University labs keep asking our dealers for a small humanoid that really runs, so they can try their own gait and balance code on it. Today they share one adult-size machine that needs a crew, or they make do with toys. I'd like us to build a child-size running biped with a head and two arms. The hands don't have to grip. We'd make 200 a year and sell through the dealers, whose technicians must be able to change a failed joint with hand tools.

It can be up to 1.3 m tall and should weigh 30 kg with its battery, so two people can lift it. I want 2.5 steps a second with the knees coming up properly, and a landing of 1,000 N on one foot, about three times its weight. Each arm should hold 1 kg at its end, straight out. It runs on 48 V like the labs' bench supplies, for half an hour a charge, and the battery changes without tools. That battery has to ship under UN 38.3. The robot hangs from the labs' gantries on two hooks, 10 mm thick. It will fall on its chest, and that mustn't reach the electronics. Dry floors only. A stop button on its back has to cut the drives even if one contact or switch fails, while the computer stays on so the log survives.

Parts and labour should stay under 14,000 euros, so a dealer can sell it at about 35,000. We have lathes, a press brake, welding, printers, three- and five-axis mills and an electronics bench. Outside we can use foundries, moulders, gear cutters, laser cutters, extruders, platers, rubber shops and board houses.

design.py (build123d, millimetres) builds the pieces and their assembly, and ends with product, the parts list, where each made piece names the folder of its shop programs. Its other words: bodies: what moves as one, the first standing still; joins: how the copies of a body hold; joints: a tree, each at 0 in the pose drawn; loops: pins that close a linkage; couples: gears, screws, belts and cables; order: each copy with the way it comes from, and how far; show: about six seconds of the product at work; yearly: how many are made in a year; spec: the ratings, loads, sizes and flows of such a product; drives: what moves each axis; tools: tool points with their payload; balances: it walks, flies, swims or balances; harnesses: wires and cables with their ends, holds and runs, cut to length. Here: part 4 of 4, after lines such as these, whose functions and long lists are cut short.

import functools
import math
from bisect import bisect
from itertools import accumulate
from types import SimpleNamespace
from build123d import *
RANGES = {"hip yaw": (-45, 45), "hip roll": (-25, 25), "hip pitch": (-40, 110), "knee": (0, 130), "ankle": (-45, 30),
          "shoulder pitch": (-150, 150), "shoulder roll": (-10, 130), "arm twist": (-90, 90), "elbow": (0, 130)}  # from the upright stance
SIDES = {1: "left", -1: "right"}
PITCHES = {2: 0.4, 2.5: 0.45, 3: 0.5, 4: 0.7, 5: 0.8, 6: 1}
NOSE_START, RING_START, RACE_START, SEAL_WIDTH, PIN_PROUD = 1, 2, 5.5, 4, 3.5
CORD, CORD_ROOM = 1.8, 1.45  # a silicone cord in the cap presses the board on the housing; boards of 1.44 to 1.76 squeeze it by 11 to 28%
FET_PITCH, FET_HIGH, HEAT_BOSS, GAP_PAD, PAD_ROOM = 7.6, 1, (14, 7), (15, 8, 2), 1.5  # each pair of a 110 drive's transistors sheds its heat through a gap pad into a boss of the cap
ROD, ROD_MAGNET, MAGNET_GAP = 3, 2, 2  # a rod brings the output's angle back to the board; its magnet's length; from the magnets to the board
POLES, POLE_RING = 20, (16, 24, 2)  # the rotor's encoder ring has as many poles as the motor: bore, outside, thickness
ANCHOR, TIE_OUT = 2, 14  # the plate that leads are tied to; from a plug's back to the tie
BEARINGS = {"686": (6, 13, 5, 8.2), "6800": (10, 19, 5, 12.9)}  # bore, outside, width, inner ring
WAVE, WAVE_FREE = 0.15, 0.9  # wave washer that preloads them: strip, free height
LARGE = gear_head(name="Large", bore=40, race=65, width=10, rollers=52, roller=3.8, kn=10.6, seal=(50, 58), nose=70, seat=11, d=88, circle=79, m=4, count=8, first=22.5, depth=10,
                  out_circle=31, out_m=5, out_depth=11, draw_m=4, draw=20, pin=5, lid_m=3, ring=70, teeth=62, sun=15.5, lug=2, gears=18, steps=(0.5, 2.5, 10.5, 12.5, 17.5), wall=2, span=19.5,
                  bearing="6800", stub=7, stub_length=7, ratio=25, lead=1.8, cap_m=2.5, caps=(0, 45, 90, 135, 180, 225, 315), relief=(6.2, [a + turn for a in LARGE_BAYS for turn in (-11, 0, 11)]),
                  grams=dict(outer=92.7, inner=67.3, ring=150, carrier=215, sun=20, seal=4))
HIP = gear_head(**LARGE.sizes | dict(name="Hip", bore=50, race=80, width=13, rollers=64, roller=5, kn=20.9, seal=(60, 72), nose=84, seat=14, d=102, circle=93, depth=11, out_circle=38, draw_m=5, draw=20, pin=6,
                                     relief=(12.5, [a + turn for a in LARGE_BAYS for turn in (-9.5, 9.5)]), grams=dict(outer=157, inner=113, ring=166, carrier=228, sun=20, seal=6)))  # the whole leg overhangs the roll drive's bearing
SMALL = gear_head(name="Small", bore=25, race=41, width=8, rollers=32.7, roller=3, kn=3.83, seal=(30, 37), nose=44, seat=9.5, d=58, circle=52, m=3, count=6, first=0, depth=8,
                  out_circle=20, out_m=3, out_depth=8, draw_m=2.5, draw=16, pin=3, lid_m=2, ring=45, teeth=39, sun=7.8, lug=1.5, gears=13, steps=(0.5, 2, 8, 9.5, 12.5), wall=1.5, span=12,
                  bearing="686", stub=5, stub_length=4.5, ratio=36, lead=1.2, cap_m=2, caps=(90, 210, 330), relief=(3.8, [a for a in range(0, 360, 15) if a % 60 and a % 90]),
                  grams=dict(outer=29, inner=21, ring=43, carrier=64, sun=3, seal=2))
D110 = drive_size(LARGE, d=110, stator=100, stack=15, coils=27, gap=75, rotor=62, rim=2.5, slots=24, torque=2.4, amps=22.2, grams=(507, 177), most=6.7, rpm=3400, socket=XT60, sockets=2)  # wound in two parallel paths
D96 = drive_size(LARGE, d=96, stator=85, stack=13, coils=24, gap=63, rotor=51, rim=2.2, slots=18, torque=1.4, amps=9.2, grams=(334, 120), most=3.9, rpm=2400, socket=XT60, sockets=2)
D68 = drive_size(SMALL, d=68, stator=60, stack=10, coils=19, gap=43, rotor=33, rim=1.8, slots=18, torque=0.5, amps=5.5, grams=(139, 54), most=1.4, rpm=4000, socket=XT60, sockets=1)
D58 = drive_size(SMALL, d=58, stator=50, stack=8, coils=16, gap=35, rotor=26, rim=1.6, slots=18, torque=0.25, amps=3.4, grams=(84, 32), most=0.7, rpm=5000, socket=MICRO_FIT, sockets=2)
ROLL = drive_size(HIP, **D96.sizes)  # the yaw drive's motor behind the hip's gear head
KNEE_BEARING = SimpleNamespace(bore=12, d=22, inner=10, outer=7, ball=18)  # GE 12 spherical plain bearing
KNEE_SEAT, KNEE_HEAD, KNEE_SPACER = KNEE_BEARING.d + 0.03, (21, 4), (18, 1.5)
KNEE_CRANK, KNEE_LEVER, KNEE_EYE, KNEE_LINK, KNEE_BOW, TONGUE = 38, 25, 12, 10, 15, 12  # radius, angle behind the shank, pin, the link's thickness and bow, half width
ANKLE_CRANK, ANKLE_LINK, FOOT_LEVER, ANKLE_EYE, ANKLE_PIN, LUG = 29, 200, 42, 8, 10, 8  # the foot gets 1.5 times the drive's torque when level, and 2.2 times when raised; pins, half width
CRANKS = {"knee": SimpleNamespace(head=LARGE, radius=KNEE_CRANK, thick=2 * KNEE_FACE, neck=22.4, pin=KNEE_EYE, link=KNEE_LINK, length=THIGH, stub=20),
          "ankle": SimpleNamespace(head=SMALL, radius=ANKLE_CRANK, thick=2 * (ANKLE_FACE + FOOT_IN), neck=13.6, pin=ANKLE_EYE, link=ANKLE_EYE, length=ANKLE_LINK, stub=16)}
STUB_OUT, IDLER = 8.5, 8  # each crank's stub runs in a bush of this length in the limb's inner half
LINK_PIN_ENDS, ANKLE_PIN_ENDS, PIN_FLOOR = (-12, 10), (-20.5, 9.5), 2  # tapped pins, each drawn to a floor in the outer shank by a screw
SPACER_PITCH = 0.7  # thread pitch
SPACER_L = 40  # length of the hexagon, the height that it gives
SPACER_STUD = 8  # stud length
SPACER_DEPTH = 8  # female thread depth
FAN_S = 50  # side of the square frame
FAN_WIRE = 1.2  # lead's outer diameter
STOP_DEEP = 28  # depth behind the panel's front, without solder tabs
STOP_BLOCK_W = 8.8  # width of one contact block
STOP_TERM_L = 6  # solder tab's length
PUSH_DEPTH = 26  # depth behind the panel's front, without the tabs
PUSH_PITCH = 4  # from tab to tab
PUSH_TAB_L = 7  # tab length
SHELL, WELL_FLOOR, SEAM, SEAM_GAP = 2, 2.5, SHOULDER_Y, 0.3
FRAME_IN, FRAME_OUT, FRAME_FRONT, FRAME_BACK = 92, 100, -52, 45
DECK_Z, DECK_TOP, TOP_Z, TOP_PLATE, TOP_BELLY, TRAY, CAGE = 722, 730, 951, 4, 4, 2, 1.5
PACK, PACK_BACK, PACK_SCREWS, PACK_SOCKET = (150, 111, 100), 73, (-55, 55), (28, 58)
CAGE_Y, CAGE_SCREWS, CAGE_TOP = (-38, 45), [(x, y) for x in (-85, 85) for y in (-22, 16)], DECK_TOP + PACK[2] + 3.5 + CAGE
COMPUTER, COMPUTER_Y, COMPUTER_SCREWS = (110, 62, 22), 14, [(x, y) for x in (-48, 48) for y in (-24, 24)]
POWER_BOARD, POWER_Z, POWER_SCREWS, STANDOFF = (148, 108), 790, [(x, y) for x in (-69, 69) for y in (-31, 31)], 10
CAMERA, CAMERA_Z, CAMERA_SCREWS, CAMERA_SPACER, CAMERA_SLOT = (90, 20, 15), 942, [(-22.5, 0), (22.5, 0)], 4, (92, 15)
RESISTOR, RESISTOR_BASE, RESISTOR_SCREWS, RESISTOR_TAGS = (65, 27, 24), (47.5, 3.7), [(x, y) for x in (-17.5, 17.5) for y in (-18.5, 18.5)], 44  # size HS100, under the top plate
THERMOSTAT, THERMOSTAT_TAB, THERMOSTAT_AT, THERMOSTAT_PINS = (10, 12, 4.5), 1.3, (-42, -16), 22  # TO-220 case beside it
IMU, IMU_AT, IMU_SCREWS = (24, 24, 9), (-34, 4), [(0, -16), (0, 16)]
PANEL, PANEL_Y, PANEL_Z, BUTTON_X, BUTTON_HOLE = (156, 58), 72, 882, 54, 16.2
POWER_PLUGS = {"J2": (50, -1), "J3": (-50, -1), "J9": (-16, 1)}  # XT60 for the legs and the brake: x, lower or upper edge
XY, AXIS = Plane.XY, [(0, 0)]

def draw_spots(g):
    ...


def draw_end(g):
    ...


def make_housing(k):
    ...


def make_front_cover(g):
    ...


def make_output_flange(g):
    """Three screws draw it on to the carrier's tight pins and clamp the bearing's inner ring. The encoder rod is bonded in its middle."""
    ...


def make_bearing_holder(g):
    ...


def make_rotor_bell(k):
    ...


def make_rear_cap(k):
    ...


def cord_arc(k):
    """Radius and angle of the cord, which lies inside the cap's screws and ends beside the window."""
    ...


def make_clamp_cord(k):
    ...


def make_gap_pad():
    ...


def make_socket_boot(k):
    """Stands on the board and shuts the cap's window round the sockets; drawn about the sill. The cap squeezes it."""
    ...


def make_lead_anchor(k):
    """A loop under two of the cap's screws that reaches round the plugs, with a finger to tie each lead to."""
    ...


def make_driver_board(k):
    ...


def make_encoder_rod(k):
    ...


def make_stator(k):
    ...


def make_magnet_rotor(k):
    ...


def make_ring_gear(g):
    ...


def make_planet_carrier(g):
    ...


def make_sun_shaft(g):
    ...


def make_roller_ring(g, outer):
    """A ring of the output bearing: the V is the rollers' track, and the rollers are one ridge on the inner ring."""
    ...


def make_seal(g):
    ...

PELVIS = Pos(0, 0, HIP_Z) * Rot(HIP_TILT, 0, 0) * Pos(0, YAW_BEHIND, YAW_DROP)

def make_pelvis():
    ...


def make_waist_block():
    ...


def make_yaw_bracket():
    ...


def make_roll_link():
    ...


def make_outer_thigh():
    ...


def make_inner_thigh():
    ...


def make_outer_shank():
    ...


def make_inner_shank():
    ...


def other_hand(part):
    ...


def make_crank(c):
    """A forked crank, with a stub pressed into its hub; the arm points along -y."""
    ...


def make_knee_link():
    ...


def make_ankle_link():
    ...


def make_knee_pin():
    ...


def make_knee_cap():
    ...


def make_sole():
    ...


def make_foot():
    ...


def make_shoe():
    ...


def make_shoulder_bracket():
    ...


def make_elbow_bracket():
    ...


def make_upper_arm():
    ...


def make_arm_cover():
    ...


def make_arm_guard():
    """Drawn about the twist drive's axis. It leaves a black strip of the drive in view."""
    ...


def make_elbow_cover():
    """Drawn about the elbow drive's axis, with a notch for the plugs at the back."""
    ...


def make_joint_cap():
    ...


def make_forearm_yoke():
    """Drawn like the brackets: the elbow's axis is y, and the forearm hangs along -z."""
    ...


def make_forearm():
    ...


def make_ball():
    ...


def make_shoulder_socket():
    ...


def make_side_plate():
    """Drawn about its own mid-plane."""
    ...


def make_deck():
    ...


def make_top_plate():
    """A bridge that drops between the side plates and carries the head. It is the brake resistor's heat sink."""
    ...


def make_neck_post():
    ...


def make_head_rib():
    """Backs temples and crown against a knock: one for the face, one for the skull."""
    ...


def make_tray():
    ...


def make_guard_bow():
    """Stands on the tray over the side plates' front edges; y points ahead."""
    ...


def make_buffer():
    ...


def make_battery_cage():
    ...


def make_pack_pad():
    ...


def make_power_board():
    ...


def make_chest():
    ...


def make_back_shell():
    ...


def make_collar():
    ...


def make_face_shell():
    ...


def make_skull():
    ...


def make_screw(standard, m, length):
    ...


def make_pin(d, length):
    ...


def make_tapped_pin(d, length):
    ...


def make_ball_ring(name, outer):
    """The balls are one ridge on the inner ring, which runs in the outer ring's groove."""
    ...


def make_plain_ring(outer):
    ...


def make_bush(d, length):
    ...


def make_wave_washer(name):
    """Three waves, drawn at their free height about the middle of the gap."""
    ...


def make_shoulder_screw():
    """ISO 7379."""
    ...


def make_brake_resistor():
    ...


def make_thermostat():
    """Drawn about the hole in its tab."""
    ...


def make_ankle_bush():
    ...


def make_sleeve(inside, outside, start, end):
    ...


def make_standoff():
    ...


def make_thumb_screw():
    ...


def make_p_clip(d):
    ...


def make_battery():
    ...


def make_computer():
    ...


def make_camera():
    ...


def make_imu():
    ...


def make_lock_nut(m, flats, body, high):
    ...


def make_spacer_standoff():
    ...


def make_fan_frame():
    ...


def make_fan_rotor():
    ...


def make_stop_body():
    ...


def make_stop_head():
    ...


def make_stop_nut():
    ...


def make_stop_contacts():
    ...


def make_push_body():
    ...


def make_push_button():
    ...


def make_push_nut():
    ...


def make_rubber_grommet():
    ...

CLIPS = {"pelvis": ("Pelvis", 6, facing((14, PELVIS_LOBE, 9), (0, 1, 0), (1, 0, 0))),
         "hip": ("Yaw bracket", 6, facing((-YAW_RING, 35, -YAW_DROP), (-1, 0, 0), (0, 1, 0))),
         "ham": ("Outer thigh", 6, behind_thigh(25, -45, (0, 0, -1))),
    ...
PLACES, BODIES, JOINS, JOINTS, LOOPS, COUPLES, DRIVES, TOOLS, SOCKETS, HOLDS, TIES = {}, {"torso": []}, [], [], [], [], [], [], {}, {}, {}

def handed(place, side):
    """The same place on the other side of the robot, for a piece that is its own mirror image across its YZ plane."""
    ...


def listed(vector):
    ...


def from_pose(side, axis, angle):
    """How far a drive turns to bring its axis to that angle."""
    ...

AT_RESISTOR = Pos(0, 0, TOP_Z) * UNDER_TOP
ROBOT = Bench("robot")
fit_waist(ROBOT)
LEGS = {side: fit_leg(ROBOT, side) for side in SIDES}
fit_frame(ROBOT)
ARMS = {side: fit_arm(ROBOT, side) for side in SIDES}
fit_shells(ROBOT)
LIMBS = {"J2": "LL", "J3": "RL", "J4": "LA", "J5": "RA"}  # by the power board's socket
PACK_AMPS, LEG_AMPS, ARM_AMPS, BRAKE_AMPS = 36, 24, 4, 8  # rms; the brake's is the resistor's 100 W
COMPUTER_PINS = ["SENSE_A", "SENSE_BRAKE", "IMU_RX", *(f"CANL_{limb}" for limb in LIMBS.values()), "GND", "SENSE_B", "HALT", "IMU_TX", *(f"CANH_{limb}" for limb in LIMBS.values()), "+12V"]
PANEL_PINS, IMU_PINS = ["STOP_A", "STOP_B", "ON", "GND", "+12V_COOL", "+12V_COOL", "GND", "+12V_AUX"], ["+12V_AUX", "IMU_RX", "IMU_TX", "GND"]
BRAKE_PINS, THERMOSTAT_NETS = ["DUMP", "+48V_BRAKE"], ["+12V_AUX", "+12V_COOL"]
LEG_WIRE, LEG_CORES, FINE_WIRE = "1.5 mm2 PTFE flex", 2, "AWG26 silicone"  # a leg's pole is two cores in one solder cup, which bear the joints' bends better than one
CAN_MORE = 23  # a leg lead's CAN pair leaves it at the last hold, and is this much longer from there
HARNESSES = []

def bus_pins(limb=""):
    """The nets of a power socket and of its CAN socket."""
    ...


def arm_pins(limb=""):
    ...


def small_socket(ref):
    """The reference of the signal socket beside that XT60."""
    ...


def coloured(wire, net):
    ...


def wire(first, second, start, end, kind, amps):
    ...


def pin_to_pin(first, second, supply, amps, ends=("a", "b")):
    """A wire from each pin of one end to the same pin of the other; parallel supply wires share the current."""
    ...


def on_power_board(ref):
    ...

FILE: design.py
def chain(side, ref, leads):
    """The leads of one limb. Each row: the drive that it reaches, at which of its sockets, amps, the step it follows, and its way by free lengths, clips and points. At an anchor it is tied."""
    hand, limb, start, tie = SIDES[side], LIMBS[ref], on_power_board(ref), None
    for axis, socket, amps, after, way in leads:
        drive = f"{hand} {axis}"
        holds = {p: HOLDS[side, p] for p in way if isinstance(p, str)} | {name: hold for name, hold in (("first tie", tie), ("last tie", TIES.get((drive, socket)))) if hold}
        via = ["a", *[TIE_OUT + 1, "first tie"] * ("first tie" in holds), *(listed(handed(p, side).origin) if isinstance(p, Location) else p for p in way), *["last tie", TIE_OUT + 1] * ("last tie" in holds), "b"]
        ends, runs = {"a": start, "b": SOCKETS[drive, socket]}, [{"via": via, "cover": "braid"}]
        if axis == "shoulder roll":  # led through the back shell's grommet
            ends["b"], holds["last tie"] = ends["b"] | {"after": "@back"}, holds["last tie"] | {"after": "@back"}
        if ref in POWER_PLUGS:
            ends |= {f"{name} CAN": end | {"ref": small_socket(end["ref"])} for name, end in ends.items()}
            stops = [n for n, p in enumerate(via) if isinstance(p, str)]
            for first, last in sorted({(0, stops[1]), (stops[-2], stops[-1])}):
                runs.append({"via": [f"{p} CAN" if p in ("a", "b") else p + CAN_MORE if isinstance(p, int) else p for p in via[first:last + 1]], "cover": "twisted"})
            power, can = zip(bus_pins(limb), bus_pins())
            wires = pin_to_pin(*power, LEG_WIRE, amps / LEG_CORES) * LEG_CORES + pin_to_pin(*can, FINE_WIRE, 0, ("a CAN", "b CAN"))
        else:
            wires = pin_to_pin(arm_pins(limb), arm_pins(), "AWG24 silicone", amps)
        HARNESSES.append({"name": f"{drive} lead".capitalize(), "after": after, "ends": ends, "holds": holds, "runs": runs, "wires": wires})
        limb, start, tie = "", SOCKETS[drive, -socket], TIES.get((drive, -socket))


for side, hand in SIDES.items():
    leg, arm = LEGS[side], ARMS[side]
    chain(side, "J2" if side > 0 else "J3", [
        ("hip yaw", 1, LEG_AMPS, "@tray", [80, Pos(42, -68, 706), Pos(25, -56, 690)]),
        ("hip roll", 1, LEG_AMPS, "@tray", [92, PELVIS * Pos(28, 22, 62), PELVIS * Pos(26, 52, 32), "pelvis", 170, PELVIS * Pos(26, 56, -35), PELVIS * Pos(24, 82, -52), leg.yaw * Pos(-59, 106, -31)]),
        ("hip pitch", -1, LEG_AMPS, "@tray", [110, leg.yaw * Pos(-69, 85, -51), leg.yaw * Pos(-60, 54, -68), "hip", 124, leg.yaw * Pos(-62, 44, -150), leg.hip * Pos(-72, 85, -71)]),
        ("knee", 1, LEG_AMPS, "@tray", [250, leg.hip * Pos(-60, 65, -83), leg.hip * Pos(-24, 74, -80), leg.thigh * Pos(-20, 84, -42), "ham", 78, leg.thigh * Pos(64, 66, -57)]),
        ("ankle", 1, D68.amps, "@tray", [92, leg.thigh * Pos(70, 50, -68), leg.thigh * Pos(42, 62, -76), "thigh", 116, leg.thigh * Pos(34, 48, -123), leg.thigh * Pos(35, 10, -148), "knee", 128, leg.shank * Pos(38, 25, -22), leg.shank * Pos(54, 60, -48)])])
    chain(side, "J4" if side > 0 else "J5", [
        ("shoulder pitch", 1, ARM_AMPS, "@tray", [92, Pos(62, -55, 866), Pos(76, -28, 862)]),
        ("shoulder roll", 1, ARM_AMPS, f"@{hand} arm", [96, Pos(77, 8, 862), Pos(72, 36, 858), "armpit", 222, Pos(135, 50, 852), Pos(150, 36, 832), Pos(144, 18, 852)]),
        ("arm twist", 1, ARM_AMPS, f"@{hand} arm", [147, arm.shoulder * Pos(-56, 42, -24), arm.upper * Pos(0, 68, -56)]),
        ("elbow", 1, D58.amps, f"@{hand} arm", [150, arm.upper * Pos(32, 66, -85), arm.upper * Pos(44, 64, -128)])])


def torso_lead(name, ref, end, way, wires):
    HARNESSES.append({"name": name, "after": "@tray", "ends": {"a": on_power_board(ref), "b": end}, "holds": {p: HOLDS[1, p] for p in way if isinstance(p, str)},
                      "runs": [{"via": ["a", *way, "b"], "cover": "braid"}], "wires": wires})


def on_computer(plug, x):
    return {"on": "Computer-1", "by": plug, "at": [x, COMPUTER_Y - COMPUTER[1] / 2, CAGE_TOP + 8], "out": [0, -1, 0], "row": [1, 0, 0]}


def on_tags(name, x, depth, row, pitch):
    """Soldered on the bench, before the back shell goes on."""
    return {"on": f"{name}-1", "by": "solder", "at": [x, PANEL_Y - depth, PANEL_Z], "out": [0, -1, 0], "row": row, "pitch": pitch, "after": "Stop contacts-1"}


def under_top(name, at, out, **more):
    """Soldered on the bench, before the head goes on."""
    return {"on": f"{name}-1", "by": "solder", "at": listed((AT_RESISTOR * at).position), "out": out, "row": [abs(out[1]), abs(out[0]), 0], "after": "Brake resistor-1", **more}


def panel_plug(way, mates):
    """Where the back shell's wiring parts from the frame's; a hand reaches it through the empty battery bay."""
    return {"on": "Computer-1", "by": "Micro-Fit 2x4", "at": [0, CAGE_Y[1] + 4, CAGE_TOP + 10], "out": [way, 0, 0], "row": [0, 0, 1], "mates": mates}


torso_lead("Battery lead", "J1", {"on": "Battery-1", "by": "XT90", "at": [*PACK_SOCKET, DECK_TOP], "out": [0, 0, -1], "row": [1, 0, 0], "after": "Battery-1"}, [98, [22, -54, 696], [28, -36, 696], "waist", 63, [27, 42, 690]],
           [["GND", "a.1", "b.1", "AWG10 silicone black", PACK_AMPS], ["BAT", "a.2", "b.2", "AWG10 silicone red", PACK_AMPS]])
torso_lead("Computer lead", "J6", on_computer("Micro-Fit 2x8", 5), [66, [18, -55, 864]], pin_to_pin(COMPUTER_PINS, COMPUTER_PINS, "AWG22 silicone", 1.8))
torso_lead("Inertial lead", "J8", {"on": "Inertial unit-1", "by": "JST GH 4", "at": [IMU_AT[0] - IMU[0] / 2, IMU_AT[1], DECK_Z - 5], "out": [-1, 0, 0], "row": [0, 1, 0]},
           [120, [-34, -58, 716], [-61, -12, 716]], pin_to_pin(IMU_PINS, IMU_PINS, FINE_WIRE, 0.05))
HOLDS[1, "cage"] = {"by": "tape", "on": "Battery cage-1", "at": [-COMPUTER[0] / 2 - 8, COMPUTER_Y, CAGE_TOP + 2.4], "along": [0, 1, 0]}
torso_lead("Panel lead", "J7", panel_plug(-1, "Panel harness.a"), [118, [-41, -54, 866], [-60, -24, 846], "cage", 85, [-58, 52, 842]], pin_to_pin(PANEL_PINS, PANEL_PINS, FINE_WIRE, 0.2))
HARNESSES += [
    {"name": "Camera lead", "after": "@tray", "runs": [["a", 93, [34, -64, 868], "b"]], "cables": [{"kind": "USB cable", "d": 3.5, "from": "a", "to": "b", "amps": 0.4}],
     "ends": {"a": {"on": "Depth camera-1", "by": "USB-C", "at": [30, FRAME_FRONT - 10 - CAMERA_SPACER, CAMERA_Z - CAMERA[1] / 2], "out": [0, 0, -1], "row": [1, 0, 0]}, "b": on_computer("USB-C", 40)}},
    {"name": "Brake lead", "after": "@head", "holds": {"fork": {"at": [-14, -38, 892], "along": [0, 1, 1]}},
     "ends": {"a": on_power_board("J9"), **{name: under_top("Brake resistor", Pos(way * RESISTOR_TAGS, 0, RESISTOR[2] / 2), [way, 0, 0]) for name, way in (("low", -1), ("high", 1))}},
     "runs": [{"via": ["a", 58, [-15, -56, 880], "fork"], "cover": "braid"}, ["fork", 100, [-56, -18, 916], "low"], ["fork", 120, [56, -18, 916], "high"]],
     "wires": [wire(net, net, f"a.{n}", f"{tag}.1", "AWG14 silicone", BRAKE_AMPS) for n, (net, tag) in enumerate(zip(BRAKE_PINS, ("low", "high")), 1)]},
    {"name": "Thermostat lead", "after": "@head", "runs": [{"via": ["a", 150, [-6, -54, 868], [-40, -38, 900], [-42, -40, 930], "b"], "cover": "twisted"}],
     "ends": {"a": on_power_board(small_socket("J9")), "b": under_top("Thermostat", Pos(*THERMOSTAT_AT) * Pos(0, THERMOSTAT_PINS, THERMOSTAT[2] - 1), [0, -1, 0], pitch=5)},
     "wires": [wire(net, net, f"a.{n}", f"b.{n}", FINE_WIRE, 0.1) for n, net in enumerate(THERMOSTAT_NETS, 1)]},
    {"name": "Panel harness", "after": "@back", "holds": {"fork": {"at": [24, 30, 872], "along": [0, -1, 0]}},
     "ends": {"a": panel_plug(1, "Panel lead.b"), "power": on_tags("Power button", BUTTON_X + PUSH_PITCH / 2, PUSH_DEPTH + PUSH_TAB_L, [1, 0, 0], PUSH_PITCH),
              **{name: on_tags("Stop contacts", way * STOP_BLOCK_W / 2 - BUTTON_X, STOP_DEEP + STOP_TERM_L, [0, 0, 1], 13.3) for name, way in (("first", 1), ("second", -1))},
              "fan": {"on": "Fan frame-1", "by": "lead", "at": [0, PANEL_Y - SHELL - FAN_WIRE, PANEL_Z + FAN_S / 2], "out": [0, 0, 1], "row": [1, 0, 0], "pitch": 1.5}},
     "runs": [{"via": ["a", 60, [30, 51, 858], "fork"], "cover": "braid"}, ["fork", 95, [-20, 16, 882], "first"], ["fork", 110, [-26, 8, 886], "second"], ["fork", 60, [40, 14, 878], "power"], ["fork", 105, [8, 22, 905], [0, 52, 920], "fan"]],
     "wires": [[net, f"a.{n}", to, coloured(FINE_WIRE, net), 0.1]
               for n, (net, to) in enumerate(zip(PANEL_PINS, ("first.1", "second.1", "power.1", "fan.1", "first.2", "second.2", "power.2", "fan.2")), 1)]}]


# ---- Pieces
SILVER, BLACK, AL6, AL7 = "#d4d4d2 anodised", "#1b1b1d anodised", "aluminium 6061-T6", "aluminium 7075-T6"
BLUE, PALE, GLOSS = "#1478f5 paint", "#d4d4d2 paint", "#0c0c0e gloss paint"
PIECES = {}


def made(material, finish, *names):
    PIECES.update({name: {"folder": name.lower().replace(" ", "_"), "material": material, "finish": finish} for name in names})


def bought(name, sold_as, material, finish, grams, **more):
    PIECES[name] = {"bought": sold_as, "material": material, "finish": finish, "grams": grams, **more}


def threads(spots, d, start, end, male=False, pitch=None):
    return [{"male": male, "d": d, "pitch": pitch or PITCHES[d], "from": [u, v, start], "to": [u, v, end]} for u, v in spots]


def both(*names):
    return [f"{hand.capitalize()} {name}" for hand in SIDES.values() for name in names]


made(AL7, "#8d8b8c anodised", "Pelvis", "Yaw bracket")
made(AL7, SILVER, "Guard bow", "Roll link", "Knee crank", "Ankle crank", "Foot", "Shoulder bracket", "Elbow bracket", "Forearm yoke", *both("upper arm", "outer thigh", "inner thigh", "outer shank", "inner shank"))
made(AL7, BLACK, "Ankle link")
made(AL6, SILVER, "Forearm", "Knee cap", "Deck", "Side plate", "Top plate", "Neck post", "Head rib")
made(AL6, BLACK, "Waist block", "Shoulder socket", "Roll housing")
made("aluminium 5052-H32", SILVER, "Tray", "Battery cage", "Joint cap")
made("alloy steel 42CrMo4", "zinc steel", "Knee link", "Knee pin")  # cut from stock that is quenched and tempered to 36 HRC
made("ABS", BLUE, "Chest", "Shoe")
made("ABS", "#3a3d48 paint", "Back shell")
made("PA12", "#1c1c1f paint", "Collar")
made("ABS", GLOSS, "Face", "Skull")
made("PA12", PALE, "Arm guard", *both("arm cover", "elbow cover"))
made("rubber", "black rubber", "Sole", "Ball", "Buffer")
made("foam", "black rubber", "Pack pad")
made("FR4", "green", "Power board")
for k in (D110, D96, D68, D58):
    motor = f"frameless torque motor {k.stator} x {k.stack}, bore {k.rotor}, {POLES} poles, {k.torque} N m at {k.rpm} rpm, 48 V, with thermistor, without Hall sensors"
    made(AL6, BLACK, f"Housing {k.d}")
    made(AL7, BLACK, f"Rear cap {k.d}")
    made(AL7, "aluminium", f"Rotor bell {k.d}")
    made("FR4", "green", f"Driver board {k.d}")
    made("brass C360", "brass", f"Encoder rod {k.d}")
    made("aluminium 5052-H32", BLACK, f"Lead anchor {k.d}")
    made("silicone", "black rubber", k.boot)
    cord = round(cord_arc(k)[0] * math.radians(cord_arc(k)[1]))
    bought(f"Clamp cord {k.d}", f"round silicone cord {CORD} mm, 50 Shore A, cut to {cord}", "silicone", "red rubber", round(0.0009 * CORD ** 2 * cord, 1))
    bought(f"Stator {k.stator}", motor, "laminated silicon steel", "copper", k.grams[0])
    bought(f"Magnet rotor {k.stator}", motor, "steel ring with neodymium magnets", "nickel", k.grams[1])
PIECES["Yaw cap"] = PIECES["Rear cap 96"] | {"finish": "#f0f0f0 anodised"}
made(AL7, "aluminium", "Large bearing holder", "Small bearing holder")
for g in (LARGE, HIP, SMALL):
    gears, race = f"two-stage planetary reducer gear set {g.ring} mm, {g.ratio} to 1, hollow suns, flange {g.circle + 2}", f"crossed roller bearing {g.bore} x {g.race} x {g.width}, split outer ring, {g.kn} kN"
    made(AL7, BLACK, f"{g.name} front cover")
    made(AL7, "aluminium", f"{g.name} output flange")
    bought(f"{g.name} ring gear", gears, "nitrided steel", "steel", g.grams["ring"])
    bought(f"{g.name} planet carrier", gears, "case-hardened steel", "blackened steel", g.grams["carrier"], threads=threads(draw_spots(g), g.draw_m, g.back, draw_end(g)))
    bought(f"{g.name} sun shaft", gears, "case-hardened steel", "ground steel", g.grams["sun"])
    bought(f"{g.name} output bearing outer ring", race, "bearing steel", "ground steel", g.grams["outer"])
    bought(f"{g.name} output bearing inner ring", race, "bearing steel", "ground steel", g.grams["inner"])
    bought(f"{g.name} seal", f"shaft lip seal G {g.seal[0]} x {g.seal[1]} x {SEAL_WIDTH}", "rubber NBR", "black rubber", g.grams["seal"])
for d, length in sorted({(c.pin, length) for c in CRANKS.values() for length in (c.link, IDLER)}):
    bought(f"Bush {d}x{length}", f"wrapped composite bush {d} x {d + 2} x {length}", "mild steel strip with sintered bronze and PTFE lining", "tin-plated steel", d * length / 40)
for d, (start, end) in ((KNEE_EYE, LINK_PIN_ENDS), (ANKLE_PIN, ANKLE_PIN_ENDS)):
    length = round(end - start)
    bought(f"Tapped pin {d}x{length}", f"hardened dowel pin {d} g6 x {length} with M6 internal thread, steel, ground", "hardened steel, 60 HRC", "ground steel", round(0.00617 * d * d * length - 2.5),
           threads=threads(AXIS, 6, length, length - 10))
for size, (shaft, _, _, inner) in BEARINGS.items():
    bought(f"Wave washer {size}", f"wave washer {shaft + 0.2} x {inner} x {WAVE}, free height {WAVE_FREE}", "spring steel", "blackened steel", shaft / 200, flexible=True)
for d in sorted({d for _, d, _ in CLIPS.values()}):
    bought(f"Cable clip {d}", f"nylon P-clip for a {d} mm bundle, M4", "pa6", "black plastic", d / 8, flexible=True)
for ring, grams in (("outer", 8), ("inner", 9)):
    bought(f"Bearing GE12 {ring} ring", "spherical plain bearing GE 12 C, 12 x 22 x 10, PTFE lined, 28 kN", "bearing steel", "ground steel", grams)
bought("Ankle bush", "flanged composite bush 10 x 12 x 7, flange 18", "mild steel strip with sintered bronze and PTFE lining", "tin-plated steel", 3)
bought("Knee spacer", "support ring DIN 988 12 x 18 x 1.5", "hardened steel", "ground steel", 1.7)
bought("Shoulder screw", "shoulder screw ISO 7379 8 x 16, M6, class 12.9, ground shoulder", "hardened steel", "ground steel", 13, threads=threads(AXIS, 6, -2 * LUG, -2 * LUG - 11, True))
bought("Rotor encoder magnet", f"ring magnet 24 x 16 x 2 with {POLES} poles on its face, for a magnetic encoder", "neodymium", "nickel", 3.8)
bought("Camera spacer", f"round spacer 3.2 x 6 x {CAMERA_SPACER}", "aluminium", "aluminium", 0.2)
bought("Brake resistor", "wirewound resistor 1.5 ohm in an aluminium case, size HS100", "aluminium", "#c8a040 anodised", 115)
bought("Thermostat", "bimetal thermostat in a TO-220 case, insulated tab, opens at 70 C, 0.5 A", "pbt, glass-filled", "black plastic", 2)
bought("Gap pad", "thermal gap pad {} x {} x {}, 6 W/mK, insulating, soft".format(*GAP_PAD), "silicone", "grey rubber", 0.8)
bought("Standoff", f"hexagon standoff M3 x {STANDOFF}, 5.5 across flats, brass", "brass", "brass", 1.6, threads=threads(AXIS, 3, 0, STANDOFF))
bought("Face standoff", "male-female hexagon standoff M4 x 40 + 8, 7 across flats, brass", "brass", "brass", 14.4,
       threads=threads(AXIS, 4, SPACER_L, SPACER_L - SPACER_DEPTH) + threads(AXIS, 4, -1.5 * SPACER_PITCH, -SPACER_STUD, True))
bought("Thumb screw", "knurled thumb screw M4 x 10, with collar, head 16 x 9.5", "steel", "blackened steel", 8, threads=threads(AXIS, 4, 0, -10, True))
bought("Battery", "lithium-ion battery pack 48 V 7.5 Ah, 13S2P of high-rate cells, 40 A continuous, 90 A peak, with protection board, thermistor and XT90 socket", "ABS case with lithium cells", "#202226 plastic", 2200)
bought("Computer", "RK3588 control computer 12 V 20 W with four CAN channels, radio and heat sink", "aluminium", BLACK, 220, threads=threads(COMPUTER_SCREWS, 3, 0, 6))
bought("Depth camera", "stereo depth camera, USB-C, 5 V 2 W", "aluminium", "#4a4644 paint", 55, threads=threads(CAMERA_SCREWS, 3, 0, 6))
bought("Inertial unit", "inertial measurement unit 12 V 0.3 W, serial", "aluminium", "#b02020 anodised", 11)
for part, grams in (("frame", 13.9), ("rotor", 9.6)):
    bought(f"Fan {part}", "axial fan 50 x 50 x 10, 12 V, 18 m3/h", "pbt, glass-filled", "black plastic", grams)
bought("Grommet", "rubber grommet for a 20 mm hole, 20 x 15, 2 mm panel", "rubber", "black rubber", 2, flexible=True)
STOP, PUSH = "emergency stop button 16 mm, 30 mm head, twist release, 2 NC", "panel push button 16 mm, latching, flush, 3 A, tabs C, NO, NC"
bought("Stop contacts", STOP, "pa6", "grey plastic", 5)
bought("Stop button head", STOP, "pa6", "red plastic", 6)
bought("Power button head", PUSH, "stainless steel", "stainless steel", 2.3)
bought("Stop button", STOP, "pa6", "black plastic", 5, threads=threads(AXIS, 16, -0.5, -9.5, True, 1))
bought("Power button", PUSH, "stainless steel", "stainless steel", 13.7, threads=threads(AXIS, 16, 0, -15, True, 1))
bought("Power button nut", PUSH, "nickel brass", "nickel", 2.4, threads=threads(AXIS, 16, -SHELL, -SHELL - 3, pitch=1))
bought("Stop button nut", STOP, "pa6", "grey plastic", 1.5, threads=threads(AXIS, 16, -SHELL, -SHELL - 4, pitch=1))
for name in (name for name in PLACES if name.startswith("Pin ")):
    d, length = map(int, name.split()[1].split("x"))
    bought(name, f"hardened dowel pin {d} h6 x {length}, steel, ground", "hardened steel, 60 HRC", "ground steel", round(0.00617 * d * d * length, 1))
STANDARD = {"Cap screw": "ISO4762", "Button screw": "ISO7380", "Tapping screw": "TAPPING"}
PIECES |= {name: {"bought": f"{STANDARD[kind]} {size}"} for name in PLACES for kind, _, size in [name.rpartition(" ")] if kind in STANDARD}
PIECES |= {f"Bearing {size} {ring} ring": {"bought": f"BEARING {size}"} for size in BEARINGS for ring in ("outer", "inner")}
PIECES |= {f"Lock nut M{m}": {"bought": f"ISO10511 M{m}"} for m in (4, 6)} | {"Insert M4": {"bought": "INSERT M4x8"}}
PIECES["Output encoder magnet"] = {"bought": "MAGNET 3x2"}  # magnetised across its diameter


def copies(name, piece):
    return [Compound.cast(piece.wrapped.Moved(place.wrapped)) for place in PLACES[name]]


def stride(swing, **more):
    """One step of a run: that side's knee comes up while the other arm swings forward."""
    move = {}
    for side, hand in SIDES.items():
        angles = dict(zip(RANGES, (0, 0, 60, 100, 10, -35, 14, 0, 70) if side == swing else (0, 0, 8, 28, 20, 40, 14, -15, 95))) | {k.replace("_", " "): v for k, v in more.items()}
        move |= {f"{hand} {axis}" + " crank" * (axis in ("knee", "ankle")): from_pose(side, axis, angle) for axis, angle in angles.items()}
    return move


if __name__ == "__main__":
    assembly = Compound(children=[
        *copies("Pelvis", make_pelvis()),  # Pelvis
        *copies("Yaw bracket", make_yaw_bracket()),  # Yaw bracket
        *copies("Roll link", make_roll_link()),  # Roll link
        *copies("Knee crank", make_crank(CRANKS["knee"])),  # Knee crank
        *copies("Ankle crank", make_crank(CRANKS["ankle"])),  # Ankle crank
        *copies("Foot", make_foot()),  # Foot
        *copies("Shoulder bracket", make_shoulder_bracket()),  # Shoulder bracket
        *copies("Elbow bracket", make_elbow_bracket()),  # Elbow bracket
        *copies("Forearm yoke", make_forearm_yoke()),  # Forearm yoke
        *copies("Left upper arm", make_upper_arm()),  # Left upper arm
        *copies("Left outer thigh", make_outer_thigh()),  # Left outer thigh
        *copies("Left inner thigh", make_inner_thigh()),  # Left inner thigh
        *copies("Left outer shank", make_outer_shank()),  # Left outer shank
        *copies("Left inner shank", make_inner_shank()),  # Left inner shank
        *copies("Right upper arm", other_hand(make_upper_arm())),  # Right upper arm
        *copies("Right outer thigh", other_hand(make_outer_thigh())),  # Right outer thigh
        *copies("Right inner thigh", other_hand(make_inner_thigh())),  # Right inner thigh
        *copies("Right outer shank", other_hand(make_outer_shank())),  # Right outer shank
        *copies("Right inner shank", other_hand(make_inner_shank())),  # Right inner shank
        *copies("Ankle link", make_ankle_link()),  # Ankle link
        *copies("Forearm", make_forearm()),  # Forearm
        *copies("Knee cap", make_knee_cap()),  # Knee cap
        *copies("Deck", make_deck()),  # Deck
        *copies("Side plate", make_side_plate()),  # Side plate
        *copies("Top plate", make_top_plate()),  # Top plate
        *copies("Neck post", make_neck_post()),  # Neck post
        *copies("Head rib", make_head_rib()),  # Head rib
        *copies("Waist block", make_waist_block()),  # Waist block
        *copies("Shoulder socket", make_shoulder_socket()),  # Shoulder socket
        *copies("Tray", make_tray()),  # Tray
        *copies("Guard bow", make_guard_bow()),  # Guard bow
        *copies("Buffer", make_buffer()),  # Buffer

        *copies("Battery cage", make_battery_cage()),  # Battery cage
        *copies("Joint cap", make_joint_cap()),  # Joint cap
        *copies("Knee link", make_knee_link()),  # Knee link
        *copies("Knee pin", make_knee_pin()),  # Knee pin
        *copies("Chest", make_chest()),  # Chest
        *copies("Shoe", make_shoe()),  # Shoe
        *copies("Back shell", make_back_shell()),  # Back shell
        *copies("Collar", make_collar()),  # Collar
        *copies("Face", make_face_shell()),  # Face
        *copies("Skull", make_skull()),  # Skull
        *copies("Left arm cover", make_arm_cover()),  # Left arm cover
        *copies("Left elbow cover", make_elbow_cover()),  # Left elbow cover
        *copies("Right arm cover", other_hand(make_arm_cover())),  # Right arm cover
        *copies("Right elbow cover", other_hand(make_elbow_cover())),  # Right elbow cover
        *copies("Arm guard", make_arm_guard()),  # Arm guard
        *copies("Sole", make_sole()),  # Sole
        *copies("Ball", make_ball()),  # Ball
        *copies("Pack pad", make_pack_pad()),  # Pack pad
        *copies("Power board", make_power_board()),  # Power board
        *copies("Housing 110", make_housing(D110)),  # Housing 110
        *copies("Rear cap 110", make_rear_cap(D110)),  # Rear cap 110
        *copies("Rotor bell 110", make_rotor_bell(D110)),  # Rotor bell 110
        *copies("Driver board 110", make_driver_board(D110)),  # Driver board 110
        *copies("Encoder rod 110", make_encoder_rod(D110)),  # Encoder rod 110
        *copies("Lead anchor 110", make_lead_anchor(D110)),  # Lead anchor 110
        *copies("Socket boot 52", make_socket_boot(D110)),  # Socket boot 52
        *copies("Housing 96", make_housing(D96)),  # Housing 96
        *copies("Rear cap 96", make_rear_cap(D96)),  # Rear cap 96
        *copies("Rotor bell 96", make_rotor_bell(D96)),  # Rotor bell 96
        *copies("Driver board 96", make_driver_board(D96)),  # Driver board 96
        *copies("Encoder rod 96", make_encoder_rod(D96)),  # Encoder rod 96
        *copies("Lead anchor 96", make_lead_anchor(D96)),  # Lead anchor 96
        *copies("Housing 68", make_housing(D68)),  # Housing 68
        *copies("Rear cap 68", make_rear_cap(D68)),  # Rear cap 68
        *copies("Rotor bell 68", make_rotor_bell(D68)),  # Rotor bell 68
        *copies("Driver board 68", make_driver_board(D68)),  # Driver board 68
        *copies("Encoder rod 68", make_encoder_rod(D68)),  # Encoder rod 68
        *copies("Lead anchor 68", make_lead_anchor(D68)),  # Lead anchor 68
        *copies("Socket boot 26", make_socket_boot(D68)),  # Socket boot 26
        *copies("Housing 58", make_housing(D58)),  # Housing 58
        *copies("Rear cap 58", make_rear_cap(D58)),  # Rear cap 58
        *copies("Rotor bell 58", make_rotor_bell(D58)),  # Rotor bell 58
        *copies("Driver board 58", make_driver_board(D58)),  # Driver board 58
        *copies("Encoder rod 58", make_encoder_rod(D58)),  # Encoder rod 58
        *copies("Lead anchor 58", make_lead_anchor(D58)),  # Lead anchor 58
        *copies("Socket boot 32", make_socket_boot(D58)),  # Socket boot 32
        *copies("Yaw cap", make_rear_cap(D96)),  # Yaw cap
        *copies("Roll housing", make_housing(ROLL)),  # Roll housing
        *copies("Hip front cover", make_front_cover(HIP)),  # Hip front cover
        *copies("Hip output flange", make_output_flange(HIP)),  # Hip output flange
        *copies("Large front cover", make_front_cover(LARGE)),  # Large front cover
        *copies("Large output flange", make_output_flange(LARGE)),  # Large output flange
        *copies("Large bearing holder", make_bearing_holder(LARGE)),  # Large bearing holder
        *copies("Small front cover", make_front_cover(SMALL)),  # Small front cover
        *copies("Small output flange", make_output_flange(SMALL)),  # Small output flange
        *copies("Small bearing holder", make_bearing_holder(SMALL)),  # Small bearing holder
        *copies("Stator 100", make_stator(D110)),  # Stator 100
        *copies("Magnet rotor 100", make_magnet_rotor(D110)),  # Magnet rotor 100
        *copies("Stator 85", make_stator(D96)),  # Stator 85
        *copies("Magnet rotor 85", make_magnet_rotor(D96)),  # Magnet rotor 85
        *copies("Stator 60", make_stator(D68)),  # Stator 60
        *copies("Magnet rotor 60", make_magnet_rotor(D68)),  # Magnet rotor 60
        *copies("Stator 50", make_stator(D58)),  # Stator 50
        *copies("Magnet rotor 50", make_magnet_rotor(D58)),  # Magnet rotor 50
        *copies("Large ring gear", make_ring_gear(LARGE)),  # Large ring gear
        *copies("Large planet carrier", make_planet_carrier(LARGE)),  # Large planet carrier
        *copies("Large sun shaft", make_sun_shaft(LARGE)),  # Large sun shaft
        *copies("Large output bearing outer ring", make_roller_ring(LARGE, outer=True)),  # Large output bearing outer ring
        *copies("Large output bearing inner ring", make_roller_ring(LARGE, outer=False)),  # Large output bearing inner ring
        *copies("Large seal", make_seal(LARGE)),  # Large seal
        *copies("Hip ring gear", make_ring_gear(HIP)),  # Hip ring gear
        *copies("Hip planet carrier", make_planet_carrier(HIP)),  # Hip planet carrier
        *copies("Hip sun shaft", make_sun_shaft(HIP)),  # Hip sun shaft
        *copies("Hip output bearing outer ring", make_roller_ring(HIP, outer=True)),  # Hip output bearing outer ring
        *copies("Hip output bearing inner ring", make_roller_ring(HIP, outer=False)),  # Hip output bearing inner ring
        *copies("Hip seal", make_seal(HIP)),  # Hip seal
        *copies("Small ring gear", make_ring_gear(SMALL)),  # Small ring gear
        *copies("Small planet carrier", make_planet_carrier(SMALL)),  # Small planet carrier
        *copies("Small sun shaft", make_sun_shaft(SMALL)),  # Small sun shaft
        *copies("Small output bearing outer ring", make_roller_ring(SMALL, outer=True)),  # Small output bearing outer ring
        *copies("Small output bearing inner ring", make_roller_ring(SMALL, outer=False)),  # Small output bearing inner ring
        *copies("Small seal", make_seal(SMALL)),  # Small seal
        *copies("Bush 8x8", make_bush(8, 8)),  # Bush 8x8
        *copies("Bush 12x8", make_bush(12, 8)),  # Bush 12x8
        *copies("Bush 12x10", make_bush(12, 10)),  # Bush 12x10
        *copies("Wave washer 686", make_wave_washer("686")),  # Wave washer 686
        *copies("Wave washer 6800", make_wave_washer("6800")),  # Wave washer 6800
        *copies("Cable clip 4", make_p_clip(4)),  # Cable clip 4
        *copies("Cable clip 6", make_p_clip(6)),  # Cable clip 6
        *copies("Cable clip 11", make_p_clip(11)),  # Cable clip 11
        *copies("Bearing GE12 outer ring", make_plain_ring(outer=True)),  # Bearing GE12 outer ring
        *copies("Bearing GE12 inner ring", make_plain_ring(outer=False)),  # Bearing GE12 inner ring
        *copies("Ankle bush", make_ankle_bush()),  # Ankle bush
        *copies("Rotor encoder magnet", make_sleeve(*POLE_RING[:2], 0, POLE_RING[2])),  # Rotor encoder magnet
        *copies("Knee spacer", make_sleeve(KNEE_BEARING.bore + 0.1, KNEE_SPACER[0], 0, KNEE_SPACER[1])),  # Knee spacer
        *copies("Shoulder screw", make_shoulder_screw()),  # Shoulder screw
        *copies("Camera spacer", make_sleeve(3.2, 6, 0, CAMERA_SPACER)),  # Camera spacer
        *copies("Brake resistor", make_brake_resistor()),  # Brake resistor
        *copies("Thermostat", make_thermostat()),  # Thermostat
        *copies("Gap pad", make_gap_pad()),  # Gap pad
        *copies("Clamp cord 110", make_clamp_cord(D110)),  # Clamp cord 110
        *copies("Clamp cord 96", make_clamp_cord(D96)),  # Clamp cord 96
        *copies("Clamp cord 68", make_clamp_cord(D68)),  # Clamp cord 68
        *copies("Clamp cord 58", make_clamp_cord(D58)),  # Clamp cord 58
        *copies("Standoff", make_standoff()),  # Standoff
        *copies("Face standoff", make_spacer_standoff()),  # Face standoff
        *copies("Thumb screw", make_thumb_screw()),  # Thumb screw
        *copies("Battery", make_battery()),  # Battery
        *copies("Computer", make_computer()),  # Computer
        *copies("Depth camera", make_camera()),  # Depth camera
        *copies("Inertial unit", make_imu()),  # Inertial unit
        *copies("Fan frame", make_fan_frame()),  # Fan frame
        *copies("Fan rotor", make_fan_rotor()),  # Fan rotor
        *copies("Grommet", make_rubber_grommet()),  # Grommet
        *copies("Stop contacts", make_stop_contacts()),  # Stop contacts
        *copies("Stop button head", make_stop_head()),  # Stop button head
        *copies("Power button head", make_push_button()),  # Power button head
        *copies("Stop button", make_stop_body()),  # Stop button
        *copies("Power button", make_push_body()),  # Power button
        *copies("Power button nut", make_push_nut()),  # Power button nut
        *copies("Stop button nut", make_stop_nut()),  # Stop button nut
        *copies("Pin 4x12", make_pin(4, 12)),  # Pin 4x12
        *copies("Pin 8x16", make_pin(8, 16)),  # Pin 8x16
        *copies("Pin 6x14", make_pin(6, 14)),  # Pin 6x14
        *copies("Pin 8x14", make_pin(8, 14)),  # Pin 8x14
        *copies("Pin 12x18", make_pin(12, 18)),  # Pin 12x18
        *copies("Pin 12x20", make_pin(12, 20)),  # Pin 12x20
        *copies("Tapped pin 10x30", make_tapped_pin(10, 30)),  # Tapped pin 10x30
        *copies("Tapped pin 12x22", make_tapped_pin(12, 22)),  # Tapped pin 12x22
        *copies("Cap screw M2x8", make_screw("ISO4762", 2, 8)),  # Cap screw M2x8
        *copies("Cap screw M2x16", make_screw("ISO4762", 2, 16)),  # Cap screw M2x16
        *copies("Cap screw M2x18", make_screw("ISO4762", 2, 18)),  # Cap screw M2x18
        *copies("Cap screw M2.5x16", make_screw("ISO4762", 2.5, 16)),  # Cap screw M2.5x16
        *copies("Cap screw M2.5x18", make_screw("ISO4762", 2.5, 18)),  # Cap screw M2.5x18
        *copies("Cap screw M2x20", make_screw("ISO4762", 2, 20)),  # Cap screw M2x20
        *copies("Cap screw M2.5x20", make_screw("ISO4762", 2.5, 20)),  # Cap screw M2.5x20
        *copies("Cap screw M3x8", make_screw("ISO4762", 3, 8)),  # Cap screw M3x8
        *copies("Cap screw M3x10", make_screw("ISO4762", 3, 10)),  # Cap screw M3x10
        *copies("Cap screw M3x12", make_screw("ISO4762", 3, 12)),  # Cap screw M3x12
        *copies("Cap screw M3x14", make_screw("ISO4762", 3, 14)),  # Cap screw M3x14
        *copies("Cap screw M3x16", make_screw("ISO4762", 3, 16)),  # Cap screw M3x16
        *copies("Cap screw M3x18", make_screw("ISO4762", 3, 18)),  # Cap screw M3x18
        *copies("Cap screw M4x10", make_screw("ISO4762", 4, 10)),  # Cap screw M4x10
        *copies("Cap screw M4x20", make_screw("ISO4762", 4, 20)),  # Cap screw M4x20
        *copies("Cap screw M4x25", make_screw("ISO4762", 4, 25)),  # Cap screw M4x25
        *copies("Cap screw M4x30", make_screw("ISO4762", 4, 30)),  # Cap screw M4x30
        *copies("Cap screw M5x12", make_screw("ISO4762", 5, 12)),  # Cap screw M5x12
        *copies("Cap screw M5x20", make_screw("ISO4762", 5, 20)),  # Cap screw M5x20
        *copies("Cap screw M5x25", make_screw("ISO4762", 5, 25)),  # Cap screw M5x25
        *copies("Cap screw M6x20", make_screw("ISO4762", 6, 20)),  # Cap screw M6x20
        *copies("Button screw M3x6", make_screw("ISO7380", 3, 6)),  # Button screw M3x6
        *copies("Button screw M4x8", make_screw("ISO7380", 4, 8)),  # Button screw M4x8
        *copies("Button screw M4x10", make_screw("ISO7380", 4, 10)),  # Button screw M4x10
        *copies("Button screw M4x16", make_screw("ISO7380", 4, 16)),  # Button screw M4x16
        *copies("Button screw M4x20", make_screw("ISO7380", 4, 20)),  # Button screw M4x20
        *copies("Button screw M6x10", make_screw("ISO7380", 6, 10)),  # Button screw M6x10
        *copies("Button screw M6x12", make_screw("ISO7380", 6, 12)),  # Button screw M6x12
        *copies("Button screw M6x16", make_screw("ISO7380", 6, 16)),  # Button screw M6x16
        *copies("Tapping screw 2.9x9.5", make_screw("TAPPING", 2.9, 9.5)),  # Tapping screw 2.9x9.5
        *copies("Tapping screw 2.9x16", make_screw("TAPPING", 2.9, 16)),  # Tapping screw 2.9x16
        *copies("Bearing 686 outer ring", make_ball_ring("686", outer=True)),  # Bearing 686 outer ring
        *copies("Bearing 686 inner ring", make_ball_ring("686", outer=False)),  # Bearing 686 inner ring
        *copies("Bearing 6800 outer ring", make_ball_ring("6800", outer=True)),  # Bearing 6800 outer ring
        *copies("Bearing 6800 inner ring", make_ball_ring("6800", outer=False)),  # Bearing 6800 inner ring
        *copies("Output encoder magnet", make_sleeve(0, ROD, 0, ROD_MAGNET)),  # Output encoder magnet
        *copies("Lock nut M4", make_lock_nut(4, 7, 3.2, 5)),  # Lock nut M4
        *copies("Lock nut M6", make_lock_nut(6, 10, 5.2, 7)),  # Lock nut M6
        *copies("Insert M4", make_sleeve(4, 5, -8, 0)),  # Insert M4
    ])

product = {
    "name": "Running humanoid research robot",
    "yearly": 200,
    "pieces": PIECES,
    "bodies": BODIES,
    "joins": JOINS,
    "joints": JOINTS,
    "loops": LOOPS,
    "couples": COUPLES,
    "drives": DRIVES,  # the controller keeps the limbs apart, and tapers knee torque to 98 N m over the last 15 degrees at each end, which holds the link to 6.1 kN
    "tools": TOOLS,
    "balances": True,
    "harnesses": HARNESSES,
    "order": ROBOT.groups + ROBOT.steps,
    "show": [*({"move": stride(side), "seconds": 0.35} for side in (-1, 1) * 2),
             {"move": stride(-1, hip_yaw=15, hip_roll=5, shoulder_pitch=20, shoulder_roll=85, arm_twist=60, elbow=80), "seconds": 1.4},
             {"move": dict.fromkeys(stride(1), 0), "seconds": 1.4}],
    "spec": {"grams": 30000, "size": [None, None, 1180], "volts": 48,
             "loads": [{"on": "Foot-1", "newtons": 1000, "way": [0, 0, 1]}]},
}
